Subject: Robot arm for stacking 50 kg bags

We build bagging lines for cement, feed and fertiliser mills, and stacking by hand is now the slowest and hardest job on them. Please design a floor-mounted four-axis palletizing robot arm with its bag gripper. We would take 200 a year. The control cabinet is ours.

A bag weighs 50 kg and lies about 400 mm wide. Bags wait on a comb table 2,000 mm from the swing axis, its bars' tops 500 mm above the floor. The gaps between the bars are 24 mm wide and 80 mm deep, at a pitch of 64 mm, and open at both sides. Pallets stand around the robot. It must set bags down between 1,000 and 1,800 mm from the swing axis, on surfaces 150 to 1,000 mm above the floor, over 300° of swing. Bags stay level and turn to suit the stacking pattern. We need 450 bags an hour, two shifts a day.

The foot must stand on a steel plate 500 mm square, flush with the floor. The robot may weigh 750 kg at most. Our trucks have forks of 100 x 40 mm and must be able to lift it. Some customers will fit their own tools, so the tool face must follow ISO 9409-1-100-6-M8.

The halls are dusty. There is three-phase 380 V and air at 0.6 MPa. If the air fails, the bag must not drop. After a power cut, or after any back-up battery is changed, the robot must still know its position.

The designer's answer:

## What the bag asks of the arm

The gripper weighs about 24 kg, so the arm carries 74 kg with a bag. The opening jaws dip to 416 mm below the tool face. A surface 1,000 mm high therefore needs the tool face at 1,416 mm.

The shoulder stands 200 mm ahead of the swing axis and 580 mm up. The lower arm is 1,020 mm long and the forearm 930 mm. The tool axis lies 166 mm beyond the wrist pivot, and the tool face 190 mm below it. The corners of the working zone then need:

| Radius / surface height, mm | Lower arm from upright | Forearm |
|---|---|---|
| 1,000 / 150 | 11° forward | 62° below level |
| 1,000 / 1,000 | 17° back | 3° above |
| 1,800 / 150 | 43° forward | 38° below |
| 1,800 / 1,000 | 30° forward | 9° above |

The shoulder gets 31.5° back to 80° forward, and the elbow 124.5°. The greatest reach is 2,270 mm, with the tool face about 390 mm above the floor.

## Layout: where the weight and the levelling go

| Choice | Taken | Rejected, and why |
|---|---|---|
| Machine | jointed arm | A gantry over a 2,000 mm radius is some 4 m wide and can't stand on a 500 mm plate |
| Elbow drive | reducer in the elbow | A push rod from the shoulder takes about 45 kg off the elbow. At full reach it works at 24.5° to its crank, with only 0.41 of the crank as lever |
| Levelling | two parallelograms | A driven wrist is lighter, but level then depends on a fifth drive and its brake |
| Balance | gas spring | A counterweight giving 1,510 N m at 0.4 m weighs 385 kg and breaks the mass limit |
| Grip | tines under the bag | Suction leaks on dusty, porous bags; side clamps hold by friction alone |

## Torque at each axis

Rated torque is motor torque x ratio x 0.8.

- **Shoulder.** At full reach the load takes 74 x 9.81 x 1.91 = 1,390 N m. The arm's own weight adds about 2,100 N m, an estimate. That total of 3,500 N m exceeds the rated 19.1 x 218 x 0.8 = 3,330 N m. The gas spring returns 15,000 N x 0.101 m = 1,510 N m, leaving about 2,000 N m. Near upright its line passes through the shoulder, where little help is needed.
- **Elbow.** With the forearm level, tool, bag and a 25 kg wrist need 99 x 9.81 x 0.93 = 900 N m, and the forearm and upper link add about 170. The drive gives 14.3 x 125 x 0.8 = 1,430 N m at its rating.
- **Swing.** The load's inertia is 74 x 2.27² = 380 kg m²; with the arm it is about 760, an estimate. The 4,900 N m peak gives 6.4 rad/s², so full speed of 115°/s takes 0.31 s.
- **Tool.** A bag taken as a 0.7 m square plate has 50 x (0.7² + 0.7²)/12 = 4.1 kg m². The rated 236 N m is ample: it brings the bag to 194°/s in 0.06 s, and a quarter turn has 1.4 s.

All four use 380 V servo motors with spring-applied brakes, on cycloidal reducers whose own bearings carry the joint. The swing reducer is hollow, so the leads rise through its centre.

## Keeping the bag level without a motor

A rocker on the elbow axis joins the parallelograms, with arms of 315 and 300 mm. Allow 1 g sideways on the load 0.49 m below the wrist, and 2 g downward at 0.166 m: about 600 N m. The upper link closes to 18° from its crank, a lever of 93 mm, and carries 6.4 kN. The rear link closes to 23°, a lever of 123 mm, and carries 4.9 kN. Any flatter and these forces climb fast, so the buyer's controller has to stop the forearm at 25° above level; its lower limit is 80° below.

The rear link is bowed 120 mm. A straight one would strike the lower arm's head at the rear end of travel. Each link eye and the wrist runs on two 32007 taper bearings behind lip seals.

## Getting under the bag and keeping it

Eight tines a side, 14 mm wide at 64 mm pitch, leave 5 mm each side in the comb, and their tips dip 48 mm into its 80. Shut, the jaws are 376 mm wide inside and press a 400 mm bag slightly. Open, the tips stand about 450 mm apart.

An even load puts 31 N on each tine. Taken at the tip, 158 mm from the upright leg, it gives 39 MPa at the lower screw hole, where 7.4 x 10 mm of stainless steel remains.

One 63 mm cylinder at 0.6 MPa shuts both jaws through a crossed tie rod: 1,870 N x 0.054 m = 101 N m. Its end lock, which drops in only when the jaws are fully shut, holds another 116 N m without air. A still bag asks about 490 x 0.135 = 66 N m.

A stiff bag can stop the jaws short of the lock, and would then fall if the air failed. A reed switch on the piston would report the jaws shut some millimetres early, so a switch on the lock's own plunger reports them, and the controller must lift only on its signal; a bag that is too stiff then stays on the table and holds up the line.

## Pieces at 200 a year

This volume pays for patterns and core boxes, but not for dies. Castings get mostly 2° of draft, and several machined bores are cored 8 mm small.

| Pieces | Material | Process |
|---|---|---|
| Base, link post, rocker | cast iron | sand cast, machined |
| Turret, lower arm, both links | ductile iron | sand cast, machined |
| Forearm, wrist housing | aluminium A356 | sand cast, machined |
| Swing gears | 42CrMo4 | hobbed, teeth hardened |
| Pins, journal, wrist shaft | 42CrMo4 | turned, hardened, ground |
| Motor plates, tool flange, caps, washers, wrist spacer | C45 | turned |
| Swing stop | C45 | milled |
| J4 adapter, round covers, gripper spacer, cable holder | aluminium 6061-T6 | turned |
| Sheet covers and plates | S235 | laser cut |
| Cable guard, rocker bracket | S355 | laser cut, bent |
| Jaw levers | S355 | laser cut, reamed |
| Fork pockets; cable tube, tie rod | S235 | sawn tube; turned |
| Gripper plate, swing arms; packers | aluminium 6061-T6 | laser cut; sawn |
| Gripper profiles | aluminium 6063-T6 | sawn |
| Tines, rails; jaw shafts | stainless 304 | sawn, tines bent; turned |

Motors, reducers, bearings, seals, gas spring, pneumatics and connectors are bought.

## Leads through five moving joints

The leads make one loop inside the base before they rise through the swing axis; that metre takes the twist. A 32 mm sleeve then follows the lower arm, with free loops before and behind the rocker, meant to bend on no less than 112 mm. Spiral leads take the tool's full turn each way.

## Assembly and service

The turret goes onto the base with its reducer and is bolted from below. Next come the shoulder drive, lower arm, empty gas spring and link post, then forearm, wrist, links and rocker. Leads and gripper follow. The spring is charged last and must be bled before a pin is drawn. Gauge pins set the zeros.

The encoders' two back-up cells sit behind their own cover. Either can be changed while the other holds the count.

## Check against the brief

| Target | Verdict |
|---|---|
| 50 kg bag, 400 mm wide | met for weight and opening: static torques are within ratings, and the jaws open to about 450 mm; to be tested: whether they shut fully on such a bag; if not, the jaw shafts must stand further apart |
| Table at 2,000 mm | met: 2,270 mm; at the table the lower arm is about 45° forward |
| Set-down zone | met at all four corners; at 1,800 mm it reaches surfaces 1,198 mm high |
| Bags level, turned to the pattern | met: two parallelograms, and a full turn of the tool each way |
| 300° of swing | met: 350° |
| 450 bags an hour | to be tested; the planned cycle, with a swing of 100°, is 6.9 s against 8 s, and longer swings eat into that: at 115°/s, those beyond about 200° miss it, so the buyer has to say where table and pallets stand |
| Foot on a 500 mm plate | met: 440 mm square; the connector box overhangs the plate by about 40 mm, its sockets by 53 mm |
| 750 kg | met on an estimate of 644 kg; weigh the first |
| Forks 100 x 40 | met with the arm folded back: pockets 110 x 50 inside |
| Tool face | met: ISO 9409-1-100-6-M8 |
| Air failure | met for a still bag: none is lifted before the lock is in, and the lock alone holds 116 N m against 66; open, and to be tested, in a hard swing, which asks 117 |
| Position kept | met by battery-backed absolute encoders |
| Dust, two shifts | to be tested: seals and lead life; to be worked out before release: the life of reducers and bearings |

A hard swing asks an estimated 117 N m of the jaws. Air and lock together hold 217, but the lock alone has no margin and falls just short: it must be stronger, or the swing slower. When the supply fails, the valve's inlet check valve traps the air, so that both go on holding until it leaks away; a test has to show that this outlasts the swing. Trapped air has to be vented before anyone works on the gripper; the vent valve for that isn't in the model yet.

Weak spots still open:

- Changing the swing reducer means lifting the robot off the floor. Whether that suits the mills has to be asked.
- The swing stop is meant to yield first and is renewed after a crash. A sum has yet to show that the base outlasts it.
- With the arm fully forward, the gas spring's boot clip comes to about 4 mm from the leads. Its screw faces the far side, but the leads need a clip that holds them further off.

design.py (build123d, millimetres) builds the pieces and their assembly, and ends with product, the parts list, where each made piece names the folder of its shop programs. Its other words: bodies: what moves as one, the first standing still; joins: how the copies of a body hold; joints: a tree, each at 0 in the pose drawn; stops: copies that meet at the end of a range; loops: pins that close a linkage; couples: gears, screws, belts and cables; followers: pushed along until they touch; cables: drawn only; order: each copy with the way it comes from, and how far; show: about six seconds of the product at work; stands: false if it is held, hung or bolted down; mounted: what a wall, door or bench holds; carries: the load of its use; yearly: how many are made in a year; spec: the ratings, loads, sizes and flows of such a product; drives: what moves each axis; tools: tool points with their payload. Part 1 of 5:

FILE: design.py
"""Four-axis palletizing robot with two levelling parallelograms, a gas-spring balancer and a bag gripper."""

import math
from functools import cache

from build123d import *


def polar(length, angle, start=(0, 0)):
    return (start[0] + length * math.cos(math.radians(angle)), start[1] + length * math.sin(math.radians(angle)))


def ring(diameter, count, first=0):
    return [polar(diameter / 2, first + 360 * k / count) for k in range(count)]


def clusters(diameter, count, pitch, first):
    """Three groups of holes on one circle, as a cycloidal reducer's carrier has them between its cranks."""
    return [polar(diameter / 2, first + group + pitch * (k - (count - 1) / 2)) for group in (0, 120, 240) for k in range(count)]


def grid(dx, dy, x=0, y=0):
    return [(x + sx * dx / 2, y + sy * dy / 2) for sx in (-1, 1) for sy in (-1, 1)]


# Skeleton. The arm reaches toward -x. Links have x along them, y across them and z along their pins, toward the near side.
SHOULDER = (-200, 580)
LOWER_ARM, LOWER_ARM_ANGLE = 1020, 58.5
FOREARM, FOREARM_ANGLE = 930, 207.5
REAR_CRANK, REAR_CRANK_ANGLE = 315, 35.5
FRONT_CRANK, FRONT_CRANK_ANGLE = 300, 137
TOOL_OFFSET, TOOL_DROP = 166, 190
ELBOW = polar(LOWER_ARM, LOWER_ARM_ANGLE, SHOULDER)
WRIST = polar(FOREARM, FOREARM_ANGLE, ELBOW)
REAR_EYE, FRONT_EYE = polar(REAR_CRANK, REAR_CRANK_ANGLE), polar(FRONT_CRANK, FRONT_CRANK_ANGLE)
POST_PIN, REAR_PIN = polar(REAR_CRANK, REAR_CRANK_ANGLE, SHOULDER), polar(REAR_CRANK, REAR_CRANK_ANGLE, ELBOW)
FRONT_PIN, HORN_PIN = polar(FRONT_CRANK, FRONT_CRANK_ANGLE, ELBOW), polar(FRONT_CRANK, FRONT_CRANK_ANGLE, WRIST)
TOOL = (WRIST[0] - TOOL_OFFSET, 0, WRIST[1] - TOOL_DROP)

# Shop standards
DRAFT = 2
LEAD_IN = 0.8
SLOT_PLAY = 1  # a dowel that only clocks a piece stands in a slot, this much longer than wide
PILOT_PLAY, PRESS, TURNED_PRESS = 0.1, 0.05, 0.08  # interference of a ground and of a turned seat
SHIM, RUBBER_PRESS = 0.5, 0.6
PITCH = {3: 0.5, 4: 0.7, 5: 0.8, 6: 1, 8: 1.25, 10: 1.5, 12: 1.75, 16: 2}
CLEAR = {3: 3.4, 4: 4.5, 5: 5.5, 6: 6.6, 8: 9, 10: 11, 12: 13.5}
HEAD = {3: 5.5, 4: 7, 5: 8.5, 6: 10, 8: 13, 10: 16, 12: 18, 16: 24}
HEX_KEY = {3: 2.5, 4: 3, 5: 4, 6: 5, 8: 6, 10: 8, 12: 10, 16: 14}
COUNTERBORE = {6: 11, 8: 15, 10: 18, 12: 20}
TAP_DEPTH = {4: 10, 5: 11, 6: 15, 8: 18, 10: 22, 12: 20}
CASE_TAP_DEPTH, DOWEL_D, DOWEL_DEPTH, SET_SCREW, PORT = 25, 8, 12, 8, 8
CORED = 8  # a bore that is machined is cast this much smaller
COUNTERSINK = 2.24  # ISO 10642: head diameter over thread diameter
PORT_SPOT, PORT_TAP, DRAIN_D, DRAIN_SEAL = 14, 10, 5, (7, 1.5)  # a reducer is filled on its motor side and drained through its output, past an O-ring of this bore and cord
ZERO_HOLE, ZERO_DEEP = 10, 14  # reamed: an axis is at its zero when a gauge pin passes from one link into the next
BUFFER_D, BUFFER_HIGH, BUFFER_STUD, BUFFER_TAP = 25, 12, (8, 10), 13
CLIP_SCREW, CLIP_TAP, CLIP_WALL, CLIP_FOOT, CLIP_WIDE, CLIP_TAB = 6, 12, 2, 1.8, 20, 7  # P-clips to DIN 3016-1

# Servo motors, with z = 0 at the flange's face and the shaft toward -z; seal is the bore and cord of the O-ring under the flange
MOTOR_80 = dict(flange=80, corner=104, foot=10, stator=135, brake=42, encoder=28, pilot=70, pilot_high=3, shaft=19, shaft_long=35, shaft_tap=6, key=6, screw=5, holes=ring(90, 4, 45), seal=(73, 1.5), socket=18, mouth=(0, 1, 0))
MOTOR_130 = dict(flange=130, corner=165, foot=14, stator=215, brake=60, encoder=45, pilot=110, pilot_high=6, shaft=22, shaft_long=57, shaft_tap=8, key=6, screw=8, holes=ring(145, 4, 45), seal=(116, 2), socket=28, mouth=(0, 0, -1))
MOTOR_180 = dict(flange=180, corner=230, foot=18, stator=205, brake=65, encoder=45, pilot=114.3, pilot_high=3, shaft=35, shaft_long=79, shaft_tap=10, key=10, screw=12, holes=ring(200, 4, 45), seal=(130, 2), socket=30, mouth=(0, 0, -1))

# Cycloidal reducers, with z = 0 at the output face; each pair is a diameter and the z where it ends
J2_REDUCER = dict(output=220, start=13, body=(256, 69), flange=(295, 97), spigot=(240, 109), screw=10, holes=ring(276, 16, 11.25), motor=MOTOR_180, motor_at=144, sleeve=50,
                  taps=[(12, clusters(186, 4, 14, 14) + clusters(136, 3, 19, 14))], drain=polar(45, 254), dowels=[], ratio=218)
J3_REDUCER = dict(output=170, start=13, body=(202, 49), flange=(238, 71), spigot=(180, 81), screw=8, holes=ring(220, 12, 15), motor=MOTOR_130, motor_at=111, sleeve=36,
                  taps=[(8, clusters(146, 5, 15, 0)), (10, clusters(110, 2, 24, 0))], drain=polar(70, 180), dowels=[], ratio=125)
J4_REDUCER = dict(output=98, start=5, body=(114, 31), flange=(133, 48), spigot=(100, 56), screw=5, holes=ring(123, 12, 15), motor=MOTOR_80, motor_at=98, sleeve=30,
                  taps=[(8, ring(44, 6) + ring(82, 6, 15))], drain=polar(33, 165), dowels=[polar(33, -15)], ratio=93)
OUTPUT_TAP_DEPTH, OUTPUT_RECESS, INPUT_NOSE, DRAW_BOLT_LONG, SHAFT_TAP_DEPTH = 22, 4, 20, 35, 22
J2_PLATE_RIM, J2_PLATE_HUB, J3_PLATE_RIM, J3_PLATE_HUB = 20, 256, 15, 186
O_RING_CORD, O_RING_GROOVE, FACE_GROOVES = 3, (2.4, 4), {1.5: (1.15, 2), 2: (1.5, 3)}  # depth and width

# Base
FOOT, FOOT_CORNER, FOOT_THICK, FOOT_PAD, FOOT_RELIEF = 440, 42, 23, 28, 3
ANCHORS, ANCHOR_D, ANCHOR_SPOT = grid(280, 390) + grid(390, 280), 18, (32, 2)
CONE_LOW, CONE_HIGH, BASE_TOP, BASE_WALL, DECK_UNDER = 208, 150, 194, 28, 155
BASE_MOUTH, BASE_RIBS, DECK_SPOT, CORNER_PAD, SIDE_PAD = 150, (90, 150, 210, 270), (24, 3), (108, 178), (92, 24)
BOX_END, BOX_STEP, BOX_HALF, BOX_NECK_HALF, BOX_TOP, BOX_WALL = 286, 205, 122, 108, 160, 14
BOX_SCREWS = [(y, z) for y in (-111, 0, 111) for z in (12, 150)]
BOX_WINDOW = (196, 112, 81)  # width, height, middle
BUNDLE_D, BUNDLE_CLIP = 52, (102, 0)  # the harness is clipped under the deck, a loop away from the tube

# J1 stop: a post on an arm, which the turret's lug swings over against one buffer or the other. It is the weakest link of the stop, and is renewed after a crash
STOP_PIVOT, STOP_ARM, STOP_SWING, STOP_SEAT, STOP_PAD = 244, 52, 30, 170, (222, 0, 104, 118, 14)
STOP_WIDE, STOP_THICK, STOP_COLLAR, STOP_POST, STOP_TOP = 44, 24.8, 214, 32, 247
STOP_SCREW, STOP_SHOULDER, STOP_SCREW_HEAD = (16, 22), (20, 25), (30, 14)  # shoulder screw to ISO 7379: each is a diameter and a length
STOP_SWUNG = polar(STOP_ARM, 180 - STOP_SWING, (STOP_PIVOT, 0))
STOP_CHEEK, STOP_CHEEK_TOP, STOP_BUFFER_AT = (50, 32, 10), 196, 183
STOP_GAP = STOP_SWUNG[1] + STOP_WIDE / 2 + BUFFER_HIGH  # from the middle to each cheek

# J2 and J3 stops: a peg on the lower arm's far side, with a buffer on each flank, runs between two lugs of the next link
SHOULDER_RANGE, ELBOW_RANGE, OVERTRAVEL = 111.5, 124.5, 2.5
J2_PEG = dict(about=(0, 0), angle=6, start=153, end=201, wide=44, root=-8, tip=-72, buffer=(169, -59), lug=(130, 181, 34))
J3_PEG = dict(about=(LOWER_ARM, 0), angle=218, start=137, end=177, wide=40, root=80, tip=26, buffer=(157, 39), lug=(105, 176, 34))

# Zero holes. The gauge pins enter with the turret square to the base, the lower arm 15 forward of upright and the forearm level
J1_ZERO, ZERO_ARM_ANGLE, J2_ZERO, J3_ZERO = (187, -74), 105, (154, 100.5), (117, -45)  # J2 and J3: radius and angle on the lower arm
J4_ZERO_ANGLE, J4_ZERO_HOLE, J4_ZERO_DEEP = 60, 6, 8  # a two-pin gauge joins the rims of adapter and flange

# J1 hollow reducer, gears and cable tube, in heights over the floor
J1_FACE, J1_OUTPUT, J1_OUTPUT_SCREWS = 188, 250, ring(190, 12, 15)
J1_BODY, J1_BODY_LOW, J1_FLANGE, J1_FLANGE_LOW, J1_SEAT, J1_SPIGOT, J1_SPIGOT_TOP = 296, 196, 345, 240, 256, 280, 280
J1_CASE_SCREWS = ring(318, 16, 16.25)
J1_SLEEVE, J1_SLEEVE_BORE, J1_SLEEVE_FLANGE, J1_GEAR_SCREWS = 96, 76, 130, ring(114, 6)
MODULE, GEAR_TEETH, PINION_TEETH, BACKLASH, J1_REDUCER_RATIO = 2.5, 85, 19, 0.1, 34.86
GEAR_LOW, GEAR_WIDE, GEAR_WEB, PINION_LOW, PINION_WIDE, PINION_HUB, PINION_LONG, PINION_SCREW_AT = 292, 20, 12, 290, 24, 40, 50, 38
J1_MOTOR_ANGLE, J1_MOTOR_SEAT = 50, 352
J1_MOTOR = polar(MODULE * (GEAR_TEETH + PINION_TEETH) / 2, J1_MOTOR_ANGLE)
TUBE_D, TUBE_BORE, TUBE_COLLAR, TUBE_COLLAR_HIGH, TUBE_TOP, TUBE_SEAL = 70, 60, 76, 6, 350, (90, 10)
TUBE_RING_AT, J1_BORE, BUSH_LONG, LINER = 203, 70.2, 22, (54, 10, 3)  # the liner's bore, length and lip
HOLDER_FLANGE, HOLDER_D, HOLDER_ROOM, HOLDER_TOP, HOLDER_SCREWS = (114, 6), 84, 76, 378, ring(102, 3, 60)
J1_DRAIN, J1_DRAIN_AT, J1_DRAIN_SEAT, J1_DRAIN_FLAT, J1_SCALLOP = (0, 113), 172, 151, (40, 163, 10), (356, 14)
LANES = [(14, 12, 11), (22, 2, 7), (-14, 12, 11), (-22, 0, 7), (0, 6, 11), (10, -4, 7), (-10, -6, 8), (9, -16, 7), (-2, -14, 8), (-14, -17, 5)]  # x, y and diameter of each lead in the tube

# Turret; outlines are corners (x, z, radius), and depths count toward the near side
DISC_R, DISC_LOW, DISC_TOP, DOME_R, DOME_TOP = 195, 250, 298, 128, 345
DISC_PARTING, UPRIGHT_PARTING, CHEEK_PARTING = 290, -77, 171  # where the cores meet, and the draft starts
GEAR_ROOM, GEAR_ROOM_TOP, PINION_ROOM, PINION_ROOM_LOW, GEAR_PRINTS = 236, 320, 66, 287, (210, 380)
J1_SPIGOT_DEEP, J1_MOTOR_PAD, J1_PILOT_DEEP, J1_FILL, J1_VENT, ZERO_LUG = 26, 140, 8, (-85, -45), (20, -100), (30, 268, 294)
UPRIGHT_NEAR, UPRIGHT_WEB, UPRIGHT_FAR, SHOULDER_R, J2_FACE = -45, -72, -122, 164, -31
PEG_TRACK_R = 150  # of the step that the peg of the J2 stop runs in
UPRIGHT = [(-205, 262, 20), (-62, 262, 8), (-58, 600, 8), (-335, 600, 8), (-297, 462, 80), (-240, 305, 60)]
UPRIGHT_POCKET = [(-205, 322, 18), (-84, 322, 18), (-82, 520, 8), (-290, 520, 8), (-274, 455, 60)]
UPRIGHT_LUGS = [[(-280, 450, 6), (-280, 546, 6), (-345, 546, 8), (-370, 532, 10), (-356, 500, 16)], [(-90, 590, 6), (-58, 606, 10), (-32, 648, 12), (-62, 700, 10), (-100, 700, 6)]]
UPRIGHT_ZERO, UPRIGHT_CABLE_WAY = polar(J2_ZERO[0], ZERO_ARM_ANGLE + J2_ZERO[1], SHOULDER), (-172, 372, 50)
GUSSET = [(262, -176, -90, -72), (304, -222, -130, -52), (345, -248, -200, -8), (400, -270, -236, 48)]  # z, x from, x to, y of its near face
CHEEK = [(-80, 252, 4), (136, 252, 4), (136, 548, 5), (45, 548, 130), (-80, 445, 130)]
CHEEK_INNER, CHEEK_OUTER, CHEEK_WINDOW, WINDOW_CORNER = 165, 195, (0, 395, 64, 54), 18
CHEEK_LUG = [(115, 356, 5), (153, 356, 5), (158, 392, 20), (212, 445, 30), (160, 500, 20), (158, 544, 10), (115, 544, 5)]
CHEEK_LUG_INNER, CHEEK_LUG_OUTER = 132, 178
PEDESTAL = [(59, 285, 4), (150, 285, 4), (150, 385, 20), (212, 445, 30), (156, 500, 10), (156, 520, 4), (59, 520, 4)]
PEDESTAL_THICK, PEDESTAL_TOP, PEDESTAL_POCKET, POST_PAD = 60, 520, (104, 420, 54, 110), (108, -30, 99, 62, 5)
POCKET_SEAT, POCKET_TAP_DEPTH, POCKET_SCREWS = 200, 20, [(x, 266) for x in (-82, -36, 36, 82)]
POCKET_LONG, POCKET_WIDE, POCKET_HIGH, POCKET_WALL, POCKET_Z, POCKET_PLATE = 200, 120, 60, 5, 320, (212, 250, 358, 8)  # for ISO 2328 class 2 forks of 100 x 40
GUARD_X, GUARD_Z, GUARD_DEEP, GUARD_FOOT, GUARD_SCREWS = (-34, 74), (362, 416), 50, 32, [(53, 373), (53, 405)]
STOP_LUG, CHEEK_CLIP = (177, 207, 34, 226, DISC_PARTING), (-46, 366)  # the lug's inner and outer radius, width, underside and top

# Link post, in x and z of the turret
POST = [(50, 530, 3), (137, 530, 3), (137, 670, 170), (98, 765, 10), (26, 765, 10), (44, 670, 200), (31, 560, 20)]
POST_FAR, POST_NEAR, POST_FOOT, POST_SLOT = 30, 62, (56, 156, 22), [(71, 686), (79, 635), (83, 578)]
POST_SCREWS, POST_DOWELS, POST_SCREW_SEAT = [(x, 15) for x in (71, 107, 143)], [(x, 15) for x in (89, 125)], 18

# Passive pivots: two 32007 taper roller bearings back to back, on a shoulder in the eye's middle. Grease enters there and leaves by the seal's lip and the cap's vent
EYE_R, EYE_LONG, BOSS_R = 41, 62, 36
BEARING_D, BEARING_BORE, BEARING_WIDE, CUP_WIDE = 62, 35, 18, 14
BEARING_SEAT, EYE_BLEND = BEARING_D - 0.04, 36  # P7, since the cups turn with the load
SEAL_BORE, SEAL_WIDE, CUP_SEAT_AT, CUP_SPACING, CUP_SHOULDER = 42, 7, 26, 8, 56  # the 32007 asks for a shoulder of 54 to 56, and 4 behind each cup for its cage
NIPPLE_TAP, GREASE_WAY, VENT_D = 8, 4, 2
PIN_SHANK, PIN_SHANK_LONG, PIN_COLLAR, PIN_SEAT, PIN_TAP, PIN_SET_SCREW = 30, 38, 10, 2 * BEARING_WIDE + CUP_SPACING, 26, 19
WASHER_D, WASHER_THICK, CAP_D, CAP_LIP, CAP_DEEP, CAP_ROOM, CAP_DIMPLE = 44, 7, 64, 1.5, 9, 52, 1.5
LINK_EYE, ROCKER_EYE, HUB_EYE, EYE_GAP = 84, 136, 122, 2  # where the far face of each eye lies
PIN_SCREW_ANGLES, NIPPLE_ANGLES = (150, 200, 20, 80), (265, 60, 90, 90, 235)
LINK_FAR, LINK_NEAR, LINK_WEB, LINK_RIM = 96, 130, 10, 8
REAR_LINK_WIDE, REAR_LINK_BOW, REAR_LINK_PADS = 60, 120, (70, 352, 668, 950)
UPPER_LINK_WIDE, UPPER_LINK_PADS = 44, (69, 267, 465, 663, 861)

# Lower arm. Rows: x, rear edge, front edge, far face, near face, and the width and drop of the bevel along the rear edge
ARM_ROWS = [(-8, 32, 88, -22, 170, 14, 6), (0, 4, 117, -22, 170, 24, 9), (18, -28, 142, -22, 170, 34, 13), (50, -52, 160, -22, 170, 42, 15),
            (85, -64, 164, -22, 170, 46, 16), (125, -69, 147, -22, 169, 48, 18), (165, -68, 133, -20, 161, 48, 22), (215, -56, 126, -8, 150, 42, 28),
            (290, -47, 125, 12, 150, 36, 34), (410, -46, 124, 44, 150, 36, 36), (500, -50, 123, 55, 150, 40, 36), (700, -53, 124, 55, 150, 43, 36),
            (790, -64, 125, 55, 150, 50, 36), (860, -108, 126, 55, 145, 80, 36), (930, -120, 125, 55, 138, 70, 28), (1020, -120, 119, 55, 124, 40, 14),
            (1075, -105, 105, 55, 112, 26, 8), (1118, -68, 68, 55, 106, 20, 6), (1138, -26, 26, 55, 104, 14, 5)]
ARM_PARTING, ARM_WALL, ARM_ROOM, ARM_EDGE = 80, 17, (90, 880), 15
ARM_MOUTH = [(-45, -110, 2), (104, -110, 2), (104, 112, 30), (72, 149, 20), (48, 149, 3), (48, 190, 2), (-45, 190, 2)]
ARM_DISC_R, ARM_DISC_RIM, ARM_DISC_FLOOR, ARM_DISC_TOP, ARM_CHEEK_INNER, ARM_CHEEK = 148, 129, -9, -1, 146, 170
ARM_WINDOW = [(24, 22, 18), (66, -32, 22), (116, -32, 20), (138, 30, 30), (108, 92, 16), (50, 62, 20)]
ARM_EAR, ARM_HEAD_LUGS = (*polar(*J2_ZERO), 24), [(1106, -84, 28), (1018, 110, 20)]
ARM_HEAD_ZERO = polar(*J3_ZERO, (LOWER_ARM, 0))
ARM_GUSSETS = [[(-22, 78, 10), (40, 62, 20), (124, 70, 4), (124, 128, 4), (70, 152, 20), (30, 142, 20), (-16, 112, 14)], [(14, -58, 10), (124, -64, 4), (124, -26, 4), (22, -22, 10)]]  # they carry the side walls down onto the disc
GUSSET_SLOPE = [(-30, -12), (130, -12), (130, 62), (70, 62, 60), (-30, 0)]  # in x and z
CUP_R, CUP_SPOT, CUP_FLOOR, J3_FACE, J2_SCREW_SEAT, J3_SCREW_SEATS = 98, (174, 2), 84, 59, -13, {8: 78, 10: 79}
CABLE_LINE, CABLE_PAD, CABLE_PLATE = 8, 153, (172, 64, 3)
CABLE_PLATES = [(294, 0), (706, 180)]  # middle, and which way the clamps lie
CABLE_PLATE_SCREWS, CLAMP_AT, SADDLE_SCREWS = [(72, -24), (72, 24)], -48, grid(48, 54)
HATCH_AT, HATCH, HATCH_OPENING, HATCH_SCREWS = (544, 38), (104, 80, 2), (72, 46), grid(88, 64)

# Balancer
BALANCER_EYE, BALANCER_FOOT, BALANCER_PLANE = (49, 107), (165, 445), 105
BALANCER_HEAD = polar(math.hypot(*BALANCER_EYE), LOWER_ARM_ANGLE + math.degrees(math.atan2(BALANCER_EYE[1], BALANCER_EYE[0])), SHOULDER)
BALANCER_LONG = math.dist(BALANCER_HEAD, BALANCER_FOOT)
BALANCER_D, BALANCER_BARREL, BALANCER_ROD, BALANCER_EYE_R, BALANCER_EYE_WIDE, BALANCER_BOSS_R = 70, (42, 292), 36, 24, 26, 29
BALANCER_PIN_D, BALANCER_PIN_LONG, BALANCER_CLIP_AT, BALANCER_STROKE = 25, 110, 277, (-70, 30)
BALANCER_GROOVE, BALANCER_GAUGE_AT, BALANCER_VALVE_AT = (21, 8.4), 225, 255  # the groove that the set screw keeps the foot's pin by
BALANCER_CLIP_TURN = 90  # the boot clip's screw lies on the far side, away from the leads that pass under the balancer
BALANCER_COVER, BALANCER_COVER_SCREWS = (66, 4), ring(50, 6)

# Forearm. Rows: x, half depth, half width
FOREARM_ROWS = [(40, 116, 44), (130, 112, 44), (250, 94, 44), (430, 75, 44), (700, 59, 44), (790, 55, 43), (875, 50, 34), (930, 47, 32)]
FOREARM_HEAD_R, FOREARM_HALF, FOREARM_TIP_R, FOREARM_TIP_HALF, FOREARM_EDGE = 128, 45, 49, 36, 18
FOREARM_BOSS_R, WRIST_CUP_AT = 38, FOREARM_TIP_HALF - CUP_SEAT_AT  # the wrist's two 32007 stand back to back in the tip, on a shoulder
FOREARM_WALL, FOREARM_ROOM, FOREARM_ROOM_HALF, FOREARM_PANEL_FLOOR = 11, (145, 880), 28, 39
FOREARM_PANEL = [(170, -68, 20), (812, -17, 15), (812, 17, 15), (170, 68, 20)]
FOREARM_WINDOW, FOREARM_CABLE_WAYS, GROMMET_D = (435, 84, 50), [(240, 0), (660, 0)], 36
FOREARM_LUGS = [[(-30, 100, 4), (110, 100, 4), (84, 186, 12), (-4, 192, 12)], [(15, -100, 4), (35, -162, 12), (62, -158, 12), (85, -90, 4)]]
FOREARM_PAD, FOREARM_STOP_TOP, FOREARM_ZERO = (130, -110, 38, 20, 4), 50, polar(J3_ZERO[0], J3_ZERO[1] + ZERO_ARM_ANGLE - 180)
ELBOW_CLIP, ELBOW_CLIP_ANGLE, FOREARM_CLIP = (144, -36), 25, (748, 10)

# Rocker, about the elbow axis
ROCKER = [(-36, -36, 10), (36, -36, 10), (84, 62, 190), (270, 157, 8), (242, 212, 8), (20, 125, 380), (-202, 229, 8), (-244, 182, 8), (-100, 26, 450)]
ROCKER_POCKET = [(-24, -20, 8), (24, -20, 8), (74, 72, 170), (214, 145, 9), (205, 186, 9), (20, 113, 380), (-172, 203, 9), (-190, 142, 9), (-90, 34, 400)]
ROCKER_FAR, ROCKER_NEAR, ROCKER_WEB, HUB_R, HUB_BLEND_R = 148, 188, 12, 56, 118
ROCKER_COVER, ROCKER_COVER_SCREWS, ROCKER_TAP = (98, 4), ring(82, 6), (74, 98)
JOURNAL_FLANGE, JOURNAL_FLANGE_THICK, JOURNAL_PILOT, JOURNAL_SCREWS = 82, 14, (30, 6), ring(62, 6, 30)
BRACKET_SCREWS, BRACKET_THICK, BRACKET_BEND = [(-168, 209), (-146, 197)], 4, -112
BRACKET_FACE = [(-184, 240, 3), (-184, 206, 6), (-147, 181, 6), (-120, 187, 3), (-120, 272, 0), (-140, 280, 4), (-163, 228, 4)]
BRACKET_FLANGE, BRACKET_CLAMP = [(194, 215, 0), (194, 272, 0), (142, 350, 6), (70, 350, 6), (70, 276, 6), (134, 270, 10)], (106, 313)

# Wrist housing, about its pivot
WRIST_SIDE = [(-250, -78, 2), (-70, -78, 140), (20, -40, 10), (10, 44, 10), (-126, 67, 170), (-186, 225, 8), (-250, 225, 2)]
WRIST_HALF, WRIST_INNER, WRIST_FLOOR, WRIST_FLOOR_END, WRIST_BOSS_R, WRIST_BOSS_INNER = 70, 56, -60, -62, 52, 38
WRIST_WINDOW = [(-151, 7, 8), (-54, 7, 8), (-54, 30, 8), (-108, 54, 120), (-153, 118, 8)]
WRIST_BADGE, WRIST_LUG, WRIST_LUG_TAPS = (-101, -35, 100, 40), (50, 6, 46, 26), [(58, 15), (58, -4)]
HORN = [(50, -196, -165, 44, 60), (125, -220, -163, 40, 67), (205, -236, -184, 42, 68)]  # height, x from, x to, far face, near face
WRIST_COVER, WRIST_COVER_SCREWS, WRIST_HUB_END = (86, 5), ring(74, 4, 45), 65
WRIST_CLIP, COUPLING_AT, COUPLING, COUPLING_PORTS, COUPLING_PORT_END = (-97, 8), (-136, -44), (56, 28, 20), (-8, 8), 24  # on the far cheek
COUPLING_SCREWS = [(COUPLING_AT[0] + x, COUPLING_AT[1]) for x in (-22, 22)]
ADAPTER_D, ADAPTER_SPIGOT, J4_TAP_DEPTH = 133, 106, 15
FLANGE_D, FLANGE_THICK, FLANGE_RECESS, FLANGE_TAPS, FLANGE_DOWEL = 125, 35, (63, 6), ring(100, 6, 30), [(50, 0)]  # ISO 9409-1-100-6-M8
FLANGE_SCREWS, FLANGE_PINS, (FLANGE_DRAIN,) = ([(x, -y) for x, y in points] for points in (J4_REDUCER["taps"][0][1], J4_REDUCER["dowels"], [J4_REDUCER["drain"]]))
FLANGE_PORT_AT, FLANGE_PORT_SEAT = 22, 61
J4_RECESS = 3
J4_FACE = -TOOL_DROP + FLANGE_THICK - J4_RECESS

# Gripper, with z = 0 at the tool flange
SPACER_LONG, SPACER_D, SPACER_WAIST, SPACER_BORE, SPACER_FLANGE, SPACER_SCREWS = 72, 124, 84, 50, 10, ring(100, 6)
SPACER_DOWEL_ANGLE, SPACER_DOWEL_D = 15, 6  # one dowel stands in a hole, the other in a slot
SPACER_DOWELS, SPACER_CLIP_ANGLE, SPACER_CLIP_AT, SPACER_CLIP_SEAT = ring(110, 2, SPACER_DOWEL_ANGLE), 120, -44, 40
PLATE, PROFILE, PROFILE_LONG, PROFILE_X = (276, 200, 10), 40, 450, 118
PLATE_SCREWS = [(sx * PROFILE_X, y) for sx in (-1, 1) for y in (-78, -26, 26, 78)]
PROFILE_TOP = -SPACER_LONG - PLATE[2]
SHAFT_Y, SHAFT_Z, SHAFT_D, SHAFT_FIT, SHAFT_HALF, SHAFT_STUB = 170, -158, 20, 19.95, 160, (14, 20)
BLOCK_HIGH, BLOCK_LONG, BLOCK_WIDE, BLOCK_SCREWS, BLOCK_FOOT = 28, 100, 20, 80, 9  # KP004; its screws have washers and take 12 N m, which the zinc bears
BLOCK_WASHER = (8.4, 16, 1.6)
SWING_ARM_X, SWING_ARM_THICK, LEVER_X, LEVER_THICK, LEVER, LEVER_HUB, DOWN_LEVER_ANGLE = 147, 16, 60, 16, 55, 19, 45
LEVER_TIP, CYLINDER_LEVER_TIP, LEVER_EYE, SWING_ARM_SEAT = 9, 15, 16.1, -48
SWING_ARM = [(-36, -182, 4), (-36, -62, 30), (30, -24, 22), (14, 38, 20), (-16, 34, 20), (-60, -20, 16), (-56, -75, 60), (-54, -182, 4)]
KEY, KEY_LONG, KEY_SEAT, KEYWAY = 6, 22, 3.5, 12.8  # DIN 6885 A 6 x 6
RAIL, RAIL_FACE, RAIL_Z = (470, 20, 8), -36, (-90, -167)  # shut, the jaws are 376 wide inside, for a bag that lies 400 wide
TINE_WIDE, TINE_COUNT, TINE_PITCH, TINE_BEND, TINE_LOW, TINE_REACH, TINE_BEVEL = 14, 8, 64, 21, -215, 135, 15
TINE = 10  # the flat bar's thickness
TINE_X = [TINE_PITCH * (k - (TINE_COUNT - 1) / 2) for k in range(TINE_COUNT)]
TIE_X, TIE_D, ROD_END, TIE_THREAD, TIE_ENGAGED = -LEVER_X - LEVER_THICK / 2 - 6, 10, 36, 21, 12
CYLINDER_BORE, JAW_STROKE, CYLINDER_END, PISTON, CYLINDER_ROD = 63, 40, 35, 14, 20
CLEVIS_PIN, CLEVIS_WIDE, CLEVIS_GAP, CLIP_GROOVE, CLIP_THICK, CLIP_D = 16, 32, 16.3, 12, 1.3, 23  # DIN 71752 G 16 x 32, DIN 6799 12
CYLINDER_PORTS, REED_SWITCH, END_LOCK, VALVE_PORTS = (42, 134), 70, (132, 26, 14), (-38, -8, 8)
LOCK_SWITCH = (8, 32, -42)  # diameter, reach from the lock's middle, and y; it sees the plunger only when that has dropped in
CYLINDER_FOOT, CYLINDER_D, CYLINDER_BARREL, CYLINDER_SCREWS = (82, -146), 70, (26, 150), grid(44, 20, LEVER_X, 82)
VALVE_AT, VALVE, VALVE_SCREWS, VALVE_PLUG = (-30, 80), (90, 26, 28), [(-54, 80), (-6, 80)], (34, -16, 14)

# Harness and connector plate
SLEEVE_D, CLAMP_D, CLAMP_LONG = 32, 40, 62
WRIST_LEADS_D, TOOL_LEADS_D = 22, 14
SPIRAL_AT, SPIRAL_TOP, SPIRAL_HIGH, AIR_SPIRAL, SIGNAL_SPIRAL = (-12, 112), 84, 72, (56, 6), (36, 9)  # each has a diameter and its turns: a metre of lead, of which a full turn of the tool takes 0.6
PANEL_THICK, SOCKETS, SOCKET_CUTOUT, SOCKET_SCREWS = 4, [(-72, 81), (-16, 81)], (35, 86), grid(32, 103)  # bulkhead housings of size 16 B
AIR_INLET, EARTH_STUD, BOARD_AT, BOARD, BOARD_HOLES, BOARD_STAND = (40, 36), (76, 36), (54, 94), (70, 72, 1.6), grid(62, 64), 8
BATTERY_COVER, BATTERY_OPENING, BATTERY_COVER_SCREWS = (92, 94, 2), (74, 76), grid(82, 60)
LOCK_WASHER_THICK, LUG_THICK, LUG_LONG = 0.7, 1, 20
STANDOFF_D, BOARD_HOLE, BOARD_PLUG = 4.2, 3.2, (-26, 0)
CELL_Y, HOLDER_PEG_D, HOLDER_PEGS = 18, 2.64, [(-23.25, 6), (23.25, -6)]  # the AA holders' locating pegs


UP = (Align.CENTER, Align.CENTER, Align.MIN)
ORIGIN = [(0, 0)]


def side(point=(0, 0), angle=0, near=0):
    """The frame of a link: at a point (x, z), turned by an angle, with its z toward the near side."""
    x, z = polar(1, angle)
    return Plane(origin=(point[0], -near, point[1]), x_dir=(x, 0, z), z_dir=(0, -1, 0))


def outline(corners):
    """A face from corners (x, y) or (x, y, radius), whose normal is +z."""
    if sum(a[0] * b[1] - a[1] * b[0] for a, b in zip(corners, [*corners[1:], corners[0]])) < 0:
        corners = corners[::-1]
    points = [Vector(*c[:2]) for c in corners]
    stops = []
    for k, here in enumerate(points):
        radius = corners[k][2] if len(corners[k]) > 2 else 0
        back, on = (points[k - 1] - here).normalized(), (points[(k + 1) % len(points)] - here).normalized()
        half = math.acos(max(-1, min(1, back.dot(on)))) / 2
        reach = radius / math.tan(half)
        stops.append((here + back * reach, here + (back + on).normalized() * (radius / math.sin(half) - radius), here + on * reach) if radius else (here,))
    edges = []
    for stop, following in zip(stops, stops[1:] + stops[:1]):
        if len(stop) == 3:
            edges.append(Edge.make_three_point_arc(*stop))
        if (following[0] - stop[-1]).length > 1e-6:
            edges.append(Edge.make_line(stop[-1], following[0]))
    face = Face(Wire(edges))
    return face if face.normal_at().Z > 0 else -face


def oblong(x, y, long, wide, radius):
    return outline([(x + sx * long / 2, y + sy * wide / 2, radius) for sx, sy in ((-1, -1), (1, -1), (1, 1), (-1, 1))])


def disc(radius, at=(0, 0)):
    return Face(Wire.make_circle(radius, Plane(origin=(*at, 0))))


def blended(face, *eyes):
    """An outline that flares into its eyes (centre, radius)."""
    with BuildSketch() as flared:
        add(face)
        for at, radius in eyes:
            add(disc(radius, at))
        fillet([v for v in flared.vertices() if face.distance_to(v) < 1e-4 and any(abs(math.dist((v.X, v.Y), at) - radius) < 1e-4 for at, radius in eyes)], EYE_BLEND)
    return flared.face()


def chamfered(corners):
    """Points (r, z) of a turned profile from corners (r, z) or (r, z, chamfer)."""
    points = []
    for k, corner in enumerate(corners):
        here = Vector(*corner[:2])
        ways = [Vector(*corners[j % len(corners)][:2]) - here for j in (k - 1, k + 1)]
        points += [here + way.normalized() * corner[2] for way in ways] if len(corner) > 2 else [here]
    return [(p.X, p.Y) for p in points]


def section(corners):
    """The half section of a turned piece, to revolve about z."""
    return Face(Wire.make_polygon([(r, 0, z) for r, z in chamfered(corners)]))


def drafted(face, low, high, parting=None, edge=0, draft=DRAFT):
    """A cast wall or boss from low to high: widest at its parting, with draft to both sides and rounded edges."""
    parting = (low + high) / 2 if parting is None else parting
    halves = []
    for depth, way in ((high - parting, 1), (parting - low, -1)):
        if depth:
            with BuildPart() as half:
                extrude(face, depth, taper=draft)
                if edge:
                    fillet(max(half.faces(), key=lambda f: abs(f.center().Z)).edges(), edge)
            halves.append(half.solid() if way * half.solid().center().Z > 0 else half.solid().mirror(Plane.XY))
    return Pos(0, 0, parting) * (halves[0] + halves[1] if len(halves) == 2 else halves[0])


def holes(points, diameter, start, end, plane=Plane.XY, mode=Mode.SUBTRACT):
    """Round holes in the piece that is being built, between two depths along the plane's normal."""
    with Locations(*[plane.location * Pos(x, y, min(start, end)) for x, y in points]):
        Cylinder(diameter / 2, abs(end - start), align=UP, mode=mode)


def studs(points, diameter, start, end, plane=Plane.XY):
    holes(points, diameter, start, end, plane, Mode.ADD)


def taps(points, thread, face, way=1, plane=Plane.XY, depth=None):
    """Tapped holes in a face that looks up (way 1) or down (way -1) the plane's normal."""
    holes(points, thread, face + way, face - way * (depth or TAP_DEPTH[thread]), plane)


def lead_in(points, diameter, face, way=1, plane=Plane.XY, size=LEAD_IN):
    """A chamfer at the mouth of holes in a face that looks up (way 1) or down (way -1) the plane's normal."""
    with Locations(*[plane.location * Pos(x, y, face - way * size) * Rot(0 if way > 0 else 180, 0, 0) for x, y in points]):
        Cone(diameter / 2, diameter / 2 + size + 0.2, size + 0.2, align=UP, mode=Mode.SUBTRACT)


def countersunk(points, thread, top):
    holes(points, CLEAR[thread], top - 20, top)
    lead_in(points, CLEAR[thread], top, size=(COUNTERSINK * thread - CLEAR[thread]) / 2)


def motor_groove(motor, face, at=(0, 0)):
    """The groove of the O-ring under a motor's flange"""
    bore, cord = motor["seal"]
    deep, wide = FACE_GROOVES[cord]
    extrude(Pos(*at, face - deep) * (disc((bore + cord + wide) / 2) - disc((bore + cord - wide) / 2)), deep + 1, mode=Mode.SUBTRACT)


DRAIN_RECESS = (DRAIN_SEAL[0] + 2 * DRAIN_SEAL[1], FACE_GROOVES[DRAIN_SEAL[1]][0])


def drain_way(at, face, end, plane=Plane.XY):
    """The hole that leads grease on from a reducer's output face, with the recess for its O-ring"""
    holes([at], DRAIN_D, face, end, plane)
    holes([at], DRAIN_RECESS[0], face, face + math.copysign(DRAIN_RECESS[1], end - face), plane)


def peg_half(peg):
    """Half the width of a stop's peg, where its buffers sit."""
    return peg["wide"] / 2 - (peg["root"] - peg["buffer"][1]) * math.tan(math.radians(DRAFT))


def stop_peg(peg):
    face = Pos(*peg["about"]) * Rot(0, 0, peg["angle"]) * oblong((peg["start"] + peg["end"]) / 2, 0, peg["end"] - peg["start"], peg["wide"], 5)
    return drafted(face, peg["tip"], peg["root"], peg["root"])


def buffer_seats(peg):
    """A plane on each of the peg's drafted flanks."""
    (radius, z), (out, down) = peg["buffer"], polar(1, DRAFT)
    return [Plane(Pos(*peg["about"]) * Rot(0, 0, peg["angle"]) * Plane(origin=(radius, way * peg_half(peg), z), x_dir=(1, 0, 0), z_dir=(0, way * out, -down)).location) for way in (-1, 1)]


def stop_lug(peg, turn, way):
    """The outline of the lug that a peg's buffer meets, once the lower arm has turned so far about their common axis."""
    (start, end, thick), face = peg["lug"], peg_half(peg) + BUFFER_HIGH
    return Rot(0, 0, peg["angle"] + turn) * outline([(start, way * face, 4), (end, way * face, 5), (end, way * (face + thick / 2), 12), (start, way * (face + 1.5 * thick), 4)])


def radial(at, angle, depth):
    """A plane whose normal points away from a pin's axis, for a set screw or a grease hole."""
    return Plane(origin=(*at, depth), x_dir=(0, 0, 1), z_dir=(*polar(1, angle), 0))


def between(rows, start, end, count):
    """Rows at even steps from start to end, on curves that pass through the given rows and never overshoot them."""
    steps = [math.hypot(b[0] - a[0], max(abs(v - u) for u, v in zip(a[1:3], b[1:3]))) for a, b in zip(rows, rows[1:])]
    rates = [[(v - u) / h for u, v in zip(a, b)] for a, b, h in zip(rows, rows[1:], steps)]
    slopes = [rates[0], *([2 * p * q / (p + q) if p * q > 0 else 0 for p, q in zip(a, b)] for a, b in zip(rates, rates[1:])), rates[-1]]
    run = [sum(steps[:k]) for k in range(len(rows))]
    first, last = (next(run[k] + steps[k] * (x - rows[k][0]) / (rows[k + 1][0] - rows[k][0]) for k in range(len(steps)) if x <= rows[k + 1][0]) for x in (start, end))
    out = []
    for i in range(count):
        s = first + (last - first) * i / (count - 1)
        k = max(j for j in range(len(steps)) if run[j] <= s + 1e-9)
        t, h = (s - run[k]) / steps[k], steps[k]
        out.append([(1 + 2 * t) * (1 - t) ** 2 * a + t * (1 - t) ** 2 * h * p + t * t * (3 - 2 * t) * b + t * t * (t - 1) * h * q
                    for a, b, p, q in zip(rows[k], rows[k + 1], slopes[k], slopes[k + 1])])
    return out


def nipple_plane(at, far, angle):
    return radial(at, angle, far + CUP_SEAT_AT + CUP_SPACING / 2)


def link_eye(at, far, angle, outside=EYE_R):
    """The two bearing seats of a pivot's eye, and the grease way that opens in the shoulder between them."""
    holes([at], CUP_SHOULDER, far, far + EYE_LONG)
    holes([at], BEARING_SEAT, far - 1, far + CUP_SEAT_AT)
    holes([at], BEARING_SEAT, far + CUP_SEAT_AT + CUP_SPACING, far + EYE_LONG + 5)
    lead_in([at], BEARING_SEAT, far + EYE_LONG)
    lead_in([at], BEARING_SEAT, far, -1)
    taps(ORIGIN, PORT, outside, 1, nipple_plane(at, far, angle), NIPPLE_TAP)
    holes(ORIGIN, GREASE_WAY, 0, outside, nipple_plane(at, far, angle))


def pin_bore(at, face, angle):
    """The seat of a link pin, with its set screw."""
    holes([at], PIN_SHANK, face - 60, face + 1)
    lead_in([at], PIN_SHANK, face)
    holes(ORIGIN, SET_SCREW, 0, BOSS_R + 2, radial(at, angle, face - PIN_SET_SCREW))


# Castings. Each <piece>_casting() is the piece before its holes; stock is the metal left on faces that are machined.

BASE_ROOF, BOX_ROOF = DECK_UNDER - DECK_SPOT[1], BOX_WINDOW[2] + BOX_WINDOW[1] / 2 + 8


def base_room():
    """The hollow of the cone and of the connector box"""
    with BuildPart() as room:
        revolve(Plane.XZ * outline([(0, -10), (BASE_MOUTH, -10), (BASE_MOUTH, FOOT_THICK + 3, 6), (CONE_LOW - BASE_WALL, FOOT_THICK + 3, 8), (CONE_HIGH - 17, BASE_ROOF, 10), (0, BASE_ROOF)]), Axis.Z)
        for angle in BASE_RIBS:
            rib = Plane.XZ * outline([(BASE_MOUTH + 2, FOOT_THICK), (CONE_LOW, FOOT_THICK), (CONE_HIGH, DECK_UNDER), (CONE_HIGH - 30, DECK_UNDER)])
            extrude(Rot(0, 0, angle) * rib, 11, both=True, mode=Mode.SUBTRACT)
        wide, high, middle = BOX_WINDOW
        extrude(Plane.YZ.offset(BOX_STEP + 12) * oblong(0, middle, wide, high, 12), BOX_END - BOX_STEP + 30)
        extrude(Plane.YZ.offset(80) * oblong(0, middle + 5, 2 * (BOX_NECK_HALF - BOX_WALL), high + 6, 10), BOX_END - 100)
    return room.part


@cache
def base_skin(stock=0):
    with BuildPart() as base:
        add(drafted(oblong(0, 0, FOOT, FOOT, FOOT_CORNER), FOOT_RELIEF, FOOT_THICK, FOOT_RELIEF, 3))
        (start, cut), edge = CORNER_PAD, FOOT / 2 + 1
        corner = outline([(start, cut, 8), (cut, start, 8), (edge, start, 6), (edge, edge, FOOT_CORNER + 1), (start, edge, 6)])
        with PolarLocations(0, 4):
            add(drafted(corner, -stock, FOOT_PAD, FOOT_RELIEF))
        for y in (-1, 1):
            add(drafted(oblong(0, y * (FOOT / 2 - 8), *SIDE_PAD, 5), -stock, FOOT_THICK - 1, FOOT_RELIEF))
        revolve(Plane.XZ * outline([(0, 8), (CONE_LOW + 6, 8), (CONE_LOW + 6, FOOT_THICK - 1), (CONE_LOW - 2, FOOT_THICK + 6, 12), (CONE_HIGH, BASE_TOP - 10, 20), (CONE_HIGH - 0.3, BASE_TOP + stock), (0, BASE_TOP + stock)]), Axis.Z)
        box = [(60, BOX_NECK_HALF, 7), (BOX_STEP - 12, BOX_NECK_HALF, 16), (BOX_STEP + 12, BOX_HALF, 16), (BOX_END + 12, BOX_HALF, 7)]
        add(drafted(outline(box + [(x, -y, r) for x, y, r in box[::-1]]), FOOT_RELIEF, BOX_TOP, FOOT_RELIEF, 4, draft=1))
        split(bisect_by=Plane.YZ.offset(BOX_END + stock), keep=Keep.BOTTOM)
        add(drafted(oblong(*STOP_PAD), BOX_TOP - 4, STOP_SEAT + stock, BOX_TOP - 4))
        long, thick, corner = STOP_CHEEK
        for way in (1, -1):
            add(drafted(oblong(STOP_SWUNG[0], way * (STOP_GAP - 3 + thick / 2), long, thick, corner), BOX_TOP - 4, STOP_CHEEK_TOP, BOX_TOP - 4))
    return base.part


def base_casting(stock=0):
    with BuildPart() as base:
        add(base_skin(stock))
        add(base_room(), mode=Mode.SUBTRACT)
        holes(ORIGIN, TUBE_D - CORED, DECK_UNDER - 10, BASE_TOP + 10)
    return base.part


J1_BUFFERS = [Plane(origin=(STOP_SWUNG[0], way * STOP_GAP, STOP_BUFFER_AT), x_dir=(1, 0, 0), z_dir=(0, -way, 0)) for way in (-1, 1)]
J1_DRAIN_PLANE = radial((0, 0), 90, J1_DRAIN_AT)


def make_base():
    with BuildPart() as base:
        add(base_casting())
        holes(ANCHORS, ANCHOR_D, -1, FOOT_PAD + 1)
        holes(ANCHORS, ANCHOR_SPOT[0], FOOT_PAD - ANCHOR_SPOT[1], FOOT_PAD + 1)
        holes(ORIGIN, J1_OUTPUT, J1_FACE, BASE_TOP + 1)
        lead_in(ORIGIN, J1_OUTPUT, BASE_TOP)
        holes(ORIGIN, TUBE_D, DECK_UNDER - 5, J1_FACE)
        holes(ORIGIN, TUBE_COLLAR + 1, J1_FACE - TUBE_COLLAR_HIGH, J1_FACE)
        holes(J1_OUTPUT_SCREWS, CLEAR[12], DECK_UNDER, J1_FACE)
        holes(J1_OUTPUT_SCREWS, DECK_SPOT[0], DECK_UNDER - 5, DECK_UNDER)
        with Locations((STOP_PAD[0], 0, STOP_SEAT)):
            Box(STOP_PAD[2] + 4, 2 * STOP_GAP, STOP_CHEEK_TOP, align=UP, mode=Mode.SUBTRACT)
        holes([(STOP_PIVOT, 0)], STOP_SCREW[0], BOX_ROOF - 1, STOP_SEAT)
        for seat in J1_BUFFERS:
            holes(ORIGIN, BUFFER_STUD[0], -STOP_CHEEK[1], 0, seat)
        holes([J1_ZERO], ZERO_HOLE, STOP_CHEEK_TOP - ZERO_DEEP, STOP_CHEEK_TOP)
        drain_way(J1_DRAIN, J1_FACE, J1_DRAIN_AT)
        wide, low, corner = J1_DRAIN_FLAT
        extrude(Pos(0, 0, low) * oblong(0, J1_DRAIN_SEAT + wide / 2, wide, wide, corner), BASE_TOP - low, mode=Mode.SUBTRACT)
        taps(ORIGIN, PORT, J1_DRAIN_SEAT, 1, J1_DRAIN_PLANE, PORT_TAP)
        holes(ORIGIN, DRAIN_D, J1_DRAIN[1] - DRAIN_D, J1_DRAIN_SEAT, J1_DRAIN_PLANE)
        taps([BUNDLE_CLIP], CLIP_SCREW, BASE_ROOF, -1, depth=CLIP_TAP)
        taps(BOX_SCREWS, 5, BOX_END, 1, Plane.YZ)
    return base.part


J1_MOTOR_PLANE = Plane(origin=(*J1_MOTOR, 0), x_dir=(*polar(1, J1_MOTOR_ANGLE - 90), 0), z_dir=(0, 0, 1))
J2_SEAT = J2_FACE - J2_REDUCER["body"][1]


@cache
def gear_room():
    """The hollow of the dome, with the ways of tube and pinion, whose ends are the core's prints"""
    with BuildPart() as room:
        studs(ORIGIN, J1_SPIGOT - CORED, GEAR_PRINTS[0], J1_SPIGOT_TOP - 1)
        add(drafted(disc(GEAR_ROOM / 2), J1_SPIGOT_TOP - 2, GEAR_ROOM_TOP, J1_SPIGOT_TOP - 2, 8))
        studs([J1_MOTOR], PINION_ROOM, PINION_ROOM_LOW, GEAR_PRINTS[1])
        studs(ORIGIN, TUBE_D + 6, GEAR_ROOM_TOP - 1, GEAR_PRINTS[1])
    return room.part

@cache
def turret_casting(stock=0):
    with BuildPart() as turret:
        revolve(Plane.XZ * outline([(0, DISC_LOW), (DISC_R - 3, DISC_LOW), (DISC_R, DISC_TOP, 8), (DOME_R + 24, DISC_TOP + 3, 14), (DOME_R, DOME_TOP, 14), (0, DOME_TOP)]), Axis.Z)
        add(J1_MOTOR_PLANE * drafted(oblong(0, 0, J1_MOTOR_PAD, J1_MOTOR_PAD, 22), DISC_LOW + 12, J1_MOTOR_SEAT + stock, DISC_PARTING, draft=1))
        size, low, high = ZERO_LUG
        add(drafted(oblong(J1_ZERO[0] - 6, J1_ZERO[1], size + 12, size, 6), low, high, DISC_PARTING, 2))
        # the upright that holds the shoulder reducer
        add(Plane.XZ * drafted(outline(UPRIGHT), UPRIGHT_FAR, UPRIGHT_NEAR - 1, UPRIGHT_PARTING, 5))
        add(Plane.XZ * drafted(outline(UPRIGHT_POCKET), UPRIGHT_FAR - 1, UPRIGHT_WEB - 14, UPRIGHT_FAR - 1, 5), mode=Mode.SUBTRACT)
        holes([SHOULDER], 2 * SHOULDER_R + 8, UPRIGHT_FAR - 1, J2_SEAT + 2, Plane.XZ)
        add(Plane.XZ * drafted(disc(PEG_TRACK_R, SHOULDER), UPRIGHT_PARTING, UPRIGHT_NEAR, UPRIGHT_PARTING, 4))
        add(Plane.XZ * drafted(disc(SHOULDER_R, SHOULDER), J2_SEAT - stock, UPRIGHT_PARTING, UPRIGHT_PARTING))
        stops = [Pos(*SHOULDER) * stop_lug(J2_PEG, LOWER_ARM_ANGLE + turn, way) for turn, way in ((-OVERTRAVEL, -1), (SHOULDER_RANGE + OVERTRAVEL, 1))]
        for lug in [*map(outline, UPRIGHT_LUGS), *stops]:
            add(Plane.XZ * drafted(lug, UPRIGHT_WEB - 16, UPRIGHT_NEAR - 3, UPRIGHT_PARTING, 3))
        loft([Pos(0, 0, z) * oblong((x0 + x1) / 2, (y + 100) / 2, x1 - x0, 100 - y, 15) for z, x0, x1, y in GUSSET])
        # the cheek and pedestal that carry the balancer's foot and the link post
        add(Plane.XZ * drafted(outline(CHEEK), CHEEK_INNER, CHEEK_OUTER, CHEEK_PARTING, 3))
        add(Plane.XZ * drafted(outline(CHEEK_LUG), CHEEK_LUG_INNER, CHEEK_LUG_OUTER, CHEEK_PARTING, 3))
        add(Plane.XZ * drafted(outline(PEDESTAL), 0, PEDESTAL_THICK, edge=3))
        add(drafted(oblong(*POST_PAD), PEDESTAL_TOP - 14, PEDESTAL_TOP + 2 + stock, PEDESTAL_TOP - 14, draft=1))
        add(Plane.XZ * drafted(oblong(*PEDESTAL_POCKET, 16), -1, PEDESTAL_THICK / 2, -1, 6), mode=Mode.SUBTRACT)
        gap = BALANCER_EYE_WIDE / 2 + 1
        for root, face in ((PEDESTAL_THICK - 8, BALANCER_PLANE - gap), (CHEEK_LUG_INNER + 8, BALANCER_PLANE + gap)):
            add(Plane.XZ * drafted(disc(BALANCER_BOSS_R, BALANCER_FOOT), *sorted((root, face)), root))
        # seats of the fork pockets
        for way in (1, -1):
            seat = drafted(oblong(0, (DISC_LOW + 1 + DOME_TOP) / 2, POCKET_PLATE[0] - 4, DOME_TOP - DISC_LOW - 1, 6), CHEEK_INNER - 5, POCKET_SEAT + stock, CHEEK_INNER - 5, draft=1)
            add(Rot(0, 0, 90 - 90 * way) * (Plane.XZ * seat))
        inner, outer, wide, low, high = STOP_LUG
        add(drafted(oblong(-(inner + outer) / 2, 0, outer - inner, wide, 3), low, high, high, draft=1))
        # cored: the gear room, the reducer's bore and the cable ways
        add(gear_room(), mode=Mode.SUBTRACT)
        holes([SHOULDER], J2_REDUCER["body"][0] - CORED, UPRIGHT_FAR - 10, UPRIGHT_NEAR + 1, Plane.XZ)
        holes([UPRIGHT_CABLE_WAY[:2]], UPRIGHT_CABLE_WAY[2], UPRIGHT_WEB - 20, UPRIGHT_NEAR + 5, Plane.XZ)
        extrude(Plane.XZ.offset(CHEEK_INNER - 2) * oblong(*CHEEK_WINDOW, WINDOW_CORNER), 40, mode=Mode.SUBTRACT)
    return turret.part


POST_SEAT = PEDESTAL_TOP + 2
FOOT_SET_SCREW = Plane(origin=(BALANCER_FOOT[0], -(CHEEK_LUG_INNER + CHEEK_LUG_OUTER) / 2, BALANCER_FOOT[1]), x_dir=(0, 1, 0), z_dir=(1, 0, 0))
POST_TAPS, POST_PINS = [(x, -n) for x, n in POST_SCREWS], [(x, -n) for x, n in POST_DOWELS]
J1_RECESS, PIN_BORE_DEEP = J1_FLANGE + 3, BALANCER_PIN_LONG + 0.2


def make_turret():
    with BuildPart() as turret:
        add(turret_casting())
        holes(ORIGIN, J1_RECESS, DISC_LOW - 1, J1_SEAT)
        holes(ORIGIN, J1_SPIGOT, J1_SEAT - 1, J1_SEAT + J1_SPIGOT_DEEP)
        lead_in(ORIGIN, J1_SPIGOT, J1_SEAT, -1)
        taps(J1_CASE_SCREWS, 10, J1_SEAT, -1)
        holes(ORIGIN, TUBE_SEAL[0], DOME_TOP - TUBE_SEAL[1], DOME_TOP + 1)
        lead_in(ORIGIN, TUBE_SEAL[0], DOME_TOP)
        holes([J1_MOTOR], MOTOR_130["pilot"], J1_MOTOR_SEAT - J1_PILOT_DEEP, J1_MOTOR_SEAT + 1)
        lead_in([J1_MOTOR], MOTOR_130["pilot"], J1_MOTOR_SEAT)
        taps(MOTOR_130["holes"], 8, J1_MOTOR_SEAT, 1, J1_MOTOR_PLANE)
        motor_groove(MOTOR_130, J1_MOTOR_SEAT, J1_MOTOR)
        holes([J1_FILL, J1_VENT], PORT, GEAR_ROOM_TOP - 6, DOME_TOP + 1)
        taps(HOLDER_SCREWS, 5, DOME_TOP)
        holes([J1_ZERO], ZERO_HOLE, ZERO_LUG[1] - 1, ZERO_LUG[2] + 1)
        taps(POST_TAPS, 10, POST_SEAT)
        holes(POST_PINS, DOWEL_D, POST_SEAT - DOWEL_DEPTH, POST_SEAT)
        holes([SHOULDER], J2_REDUCER["body"][0], UPRIGHT_FAR - 1, UPRIGHT_NEAR + 1, Plane.XZ)
        lead_in([SHOULDER], J2_REDUCER["body"][0], J2_SEAT, -1, Plane.XZ)
        taps(J2_REDUCER["holes"], 10, J2_SEAT, -1, side(SHOULDER), CASE_TAP_DEPTH)
        holes([UPRIGHT_ZERO], ZERO_HOLE, UPRIGHT_NEAR - 3 - ZERO_DEEP, UPRIGHT_NEAR + 1, Plane.XZ)
        holes([BALANCER_FOOT], BALANCER_PIN_D, CHEEK_LUG_OUTER - PIN_BORE_DEEP, CHEEK_LUG_OUTER + 1, Plane.XZ)
        lead_in([BALANCER_FOOT], BALANCER_PIN_D, CHEEK_LUG_OUTER, 1, Plane.XZ)
        holes(ORIGIN, SET_SCREW, 0, 50, FOOT_SET_SCREW)
        taps(GUARD_SCREWS, 6, CHEEK_OUTER, 1, Plane.XZ)
        taps([CHEEK_CLIP], CLIP_SCREW, CHEEK_OUTER, 1, Plane.XZ, CLIP_TAP)
        for way in (1, -1):
            taps(POCKET_SCREWS, 10, way * POCKET_SEAT, way, Plane.XZ, POCKET_TAP_DEPTH)
    return turret.part


PIN_FACE = LINK_EYE - EYE_GAP
LINK_BOSS = ROCKER_EYE - EYE_GAP
POST_PARTING, LINK_PARTING, ROCKER_PARTING = (POST_FAR + POST_NEAR) / 2, (LINK_FAR + LINK_NEAR) / 2, (ROCKER_FAR + ROCKER_NEAR) / 2


@cache
def post_casting(stock=0):
    with BuildPart() as post:
        add(drafted(outline(POST), POST_FAR, POST_NEAR, edge=2.5))
        add(drafted(disc(BOSS_R, POST_PIN), POST_PARTING - 6, PIN_FACE + stock, POST_PARTING))
        start, end, high = POST_FOOT
        add(drafted(outline([(start, POST_SEAT - 3, 3), (end, POST_SEAT - 3, 3), (end, POST_SEAT + high, 6), (start, POST_SEAT + high, 6)]), 1, POST_NEAR - 1, POST_PARTING, draft=1.5))
        with BuildSketch() as slot:
            SlotArc(Edge.make_three_point_arc(*POST_SLOT), 18)
        for way in (1, -1):
            add(drafted(slot.face(), POST_PARTING - 17 * (way < 0), POST_PARTING + 17 * (way > 0), POST_PARTING + 17 * way, draft=4), mode=Mode.SUBTRACT)
    return post.part


POST_FOOT_PLANE = Plane(origin=(0, 0, 0), x_dir=(1, 0, 0), z_dir=(0, -1, 0))


def make_link_post():
    with BuildPart() as post:
        add(post_casting())
        split(bisect_by=Plane.XZ.offset(-POST_SEAT), keep=Keep.BOTTOM)
        pin_bore(POST_PIN, PIN_FACE, PIN_SCREW_ANGLES[0])
        holes(POST_SCREWS, CLEAR[10], -POST_SEAT - 30, -POST_SEAT, POST_FOOT_PLANE)
        holes(POST_SCREWS, COUNTERBORE[10], -POST_SEAT - 30, -POST_SEAT - POST_SCREW_SEAT, POST_FOOT_PLANE)
        holes(POST_DOWELS, DOWEL_D, -POST_SEAT - 30, -POST_SEAT, POST_FOOT_PLANE)
    return post.part


def arm_section(x, rear, front, far, near, bevel, drop, wall=0):
    rear, front, far, near = rear + wall, front - wall, far + wall, near - wall
    lean = lambda z: abs(z - ARM_PARTING) * math.tan(math.radians(DRAFT))
    edge = min(ARM_EDGE - wall / 2, (front - rear) / 5, (near - ARM_PARTING) / 2.2)
    corners = [(front, ARM_PARTING), (front - lean(near), near, edge), (rear + bevel - wall / 2, near, edge), (rear + lean(near - drop), near - drop + wall / 3, edge / 2),
               (rear, ARM_PARTING), (rear + lean(far), far, edge), (front - lean(far), far, edge)]
    return Plane.YZ.offset(x) * outline(corners)


@cache
def arm_skin():
    with BuildPart() as skin:
        loft([arm_section(*row) for row in between(ARM_ROWS, ARM_ROWS[0][0], ARM_ROWS[-1][0], 46)])
    return skin.part


@cache
def arm_room():
    """The hollow of the lower arm and the mouth that the balancer swings in"""
    with BuildPart() as room:
        loft([arm_section(*row, wall=ARM_WALL) for row in between(ARM_ROWS, *ARM_ROOM, 24)])
        extrude(Pos(0, 0, ARM_DISC_FLOOR + 1) * outline(ARM_MOUTH), ARM_CHEEK_INNER - ARM_DISC_FLOOR - 1)
    return room.part


def on_plate(points, plate):
    """Points of a cable plate as they lie on the lower arm."""
    middle, turn = plate
    way = -1 if turn else 1
    return [(middle + way * x, CABLE_LINE + way * y) for x, y in points]


PLATE_HOLES = CABLE_PLATE_SCREWS + [(CLAMP_AT + x, y) for x, y in SADDLE_SCREWS]
HATCH_HOLES = [(HATCH_AT[0] + x, HATCH_AT[1] + y) for x, y in HATCH_SCREWS]
PAD_HOLES = [p for plate in CABLE_PLATES for p in on_plate(PLATE_HOLES, plate)] + HATCH_HOLES
ARM_HEAD = (LOWER_ARM, 0)
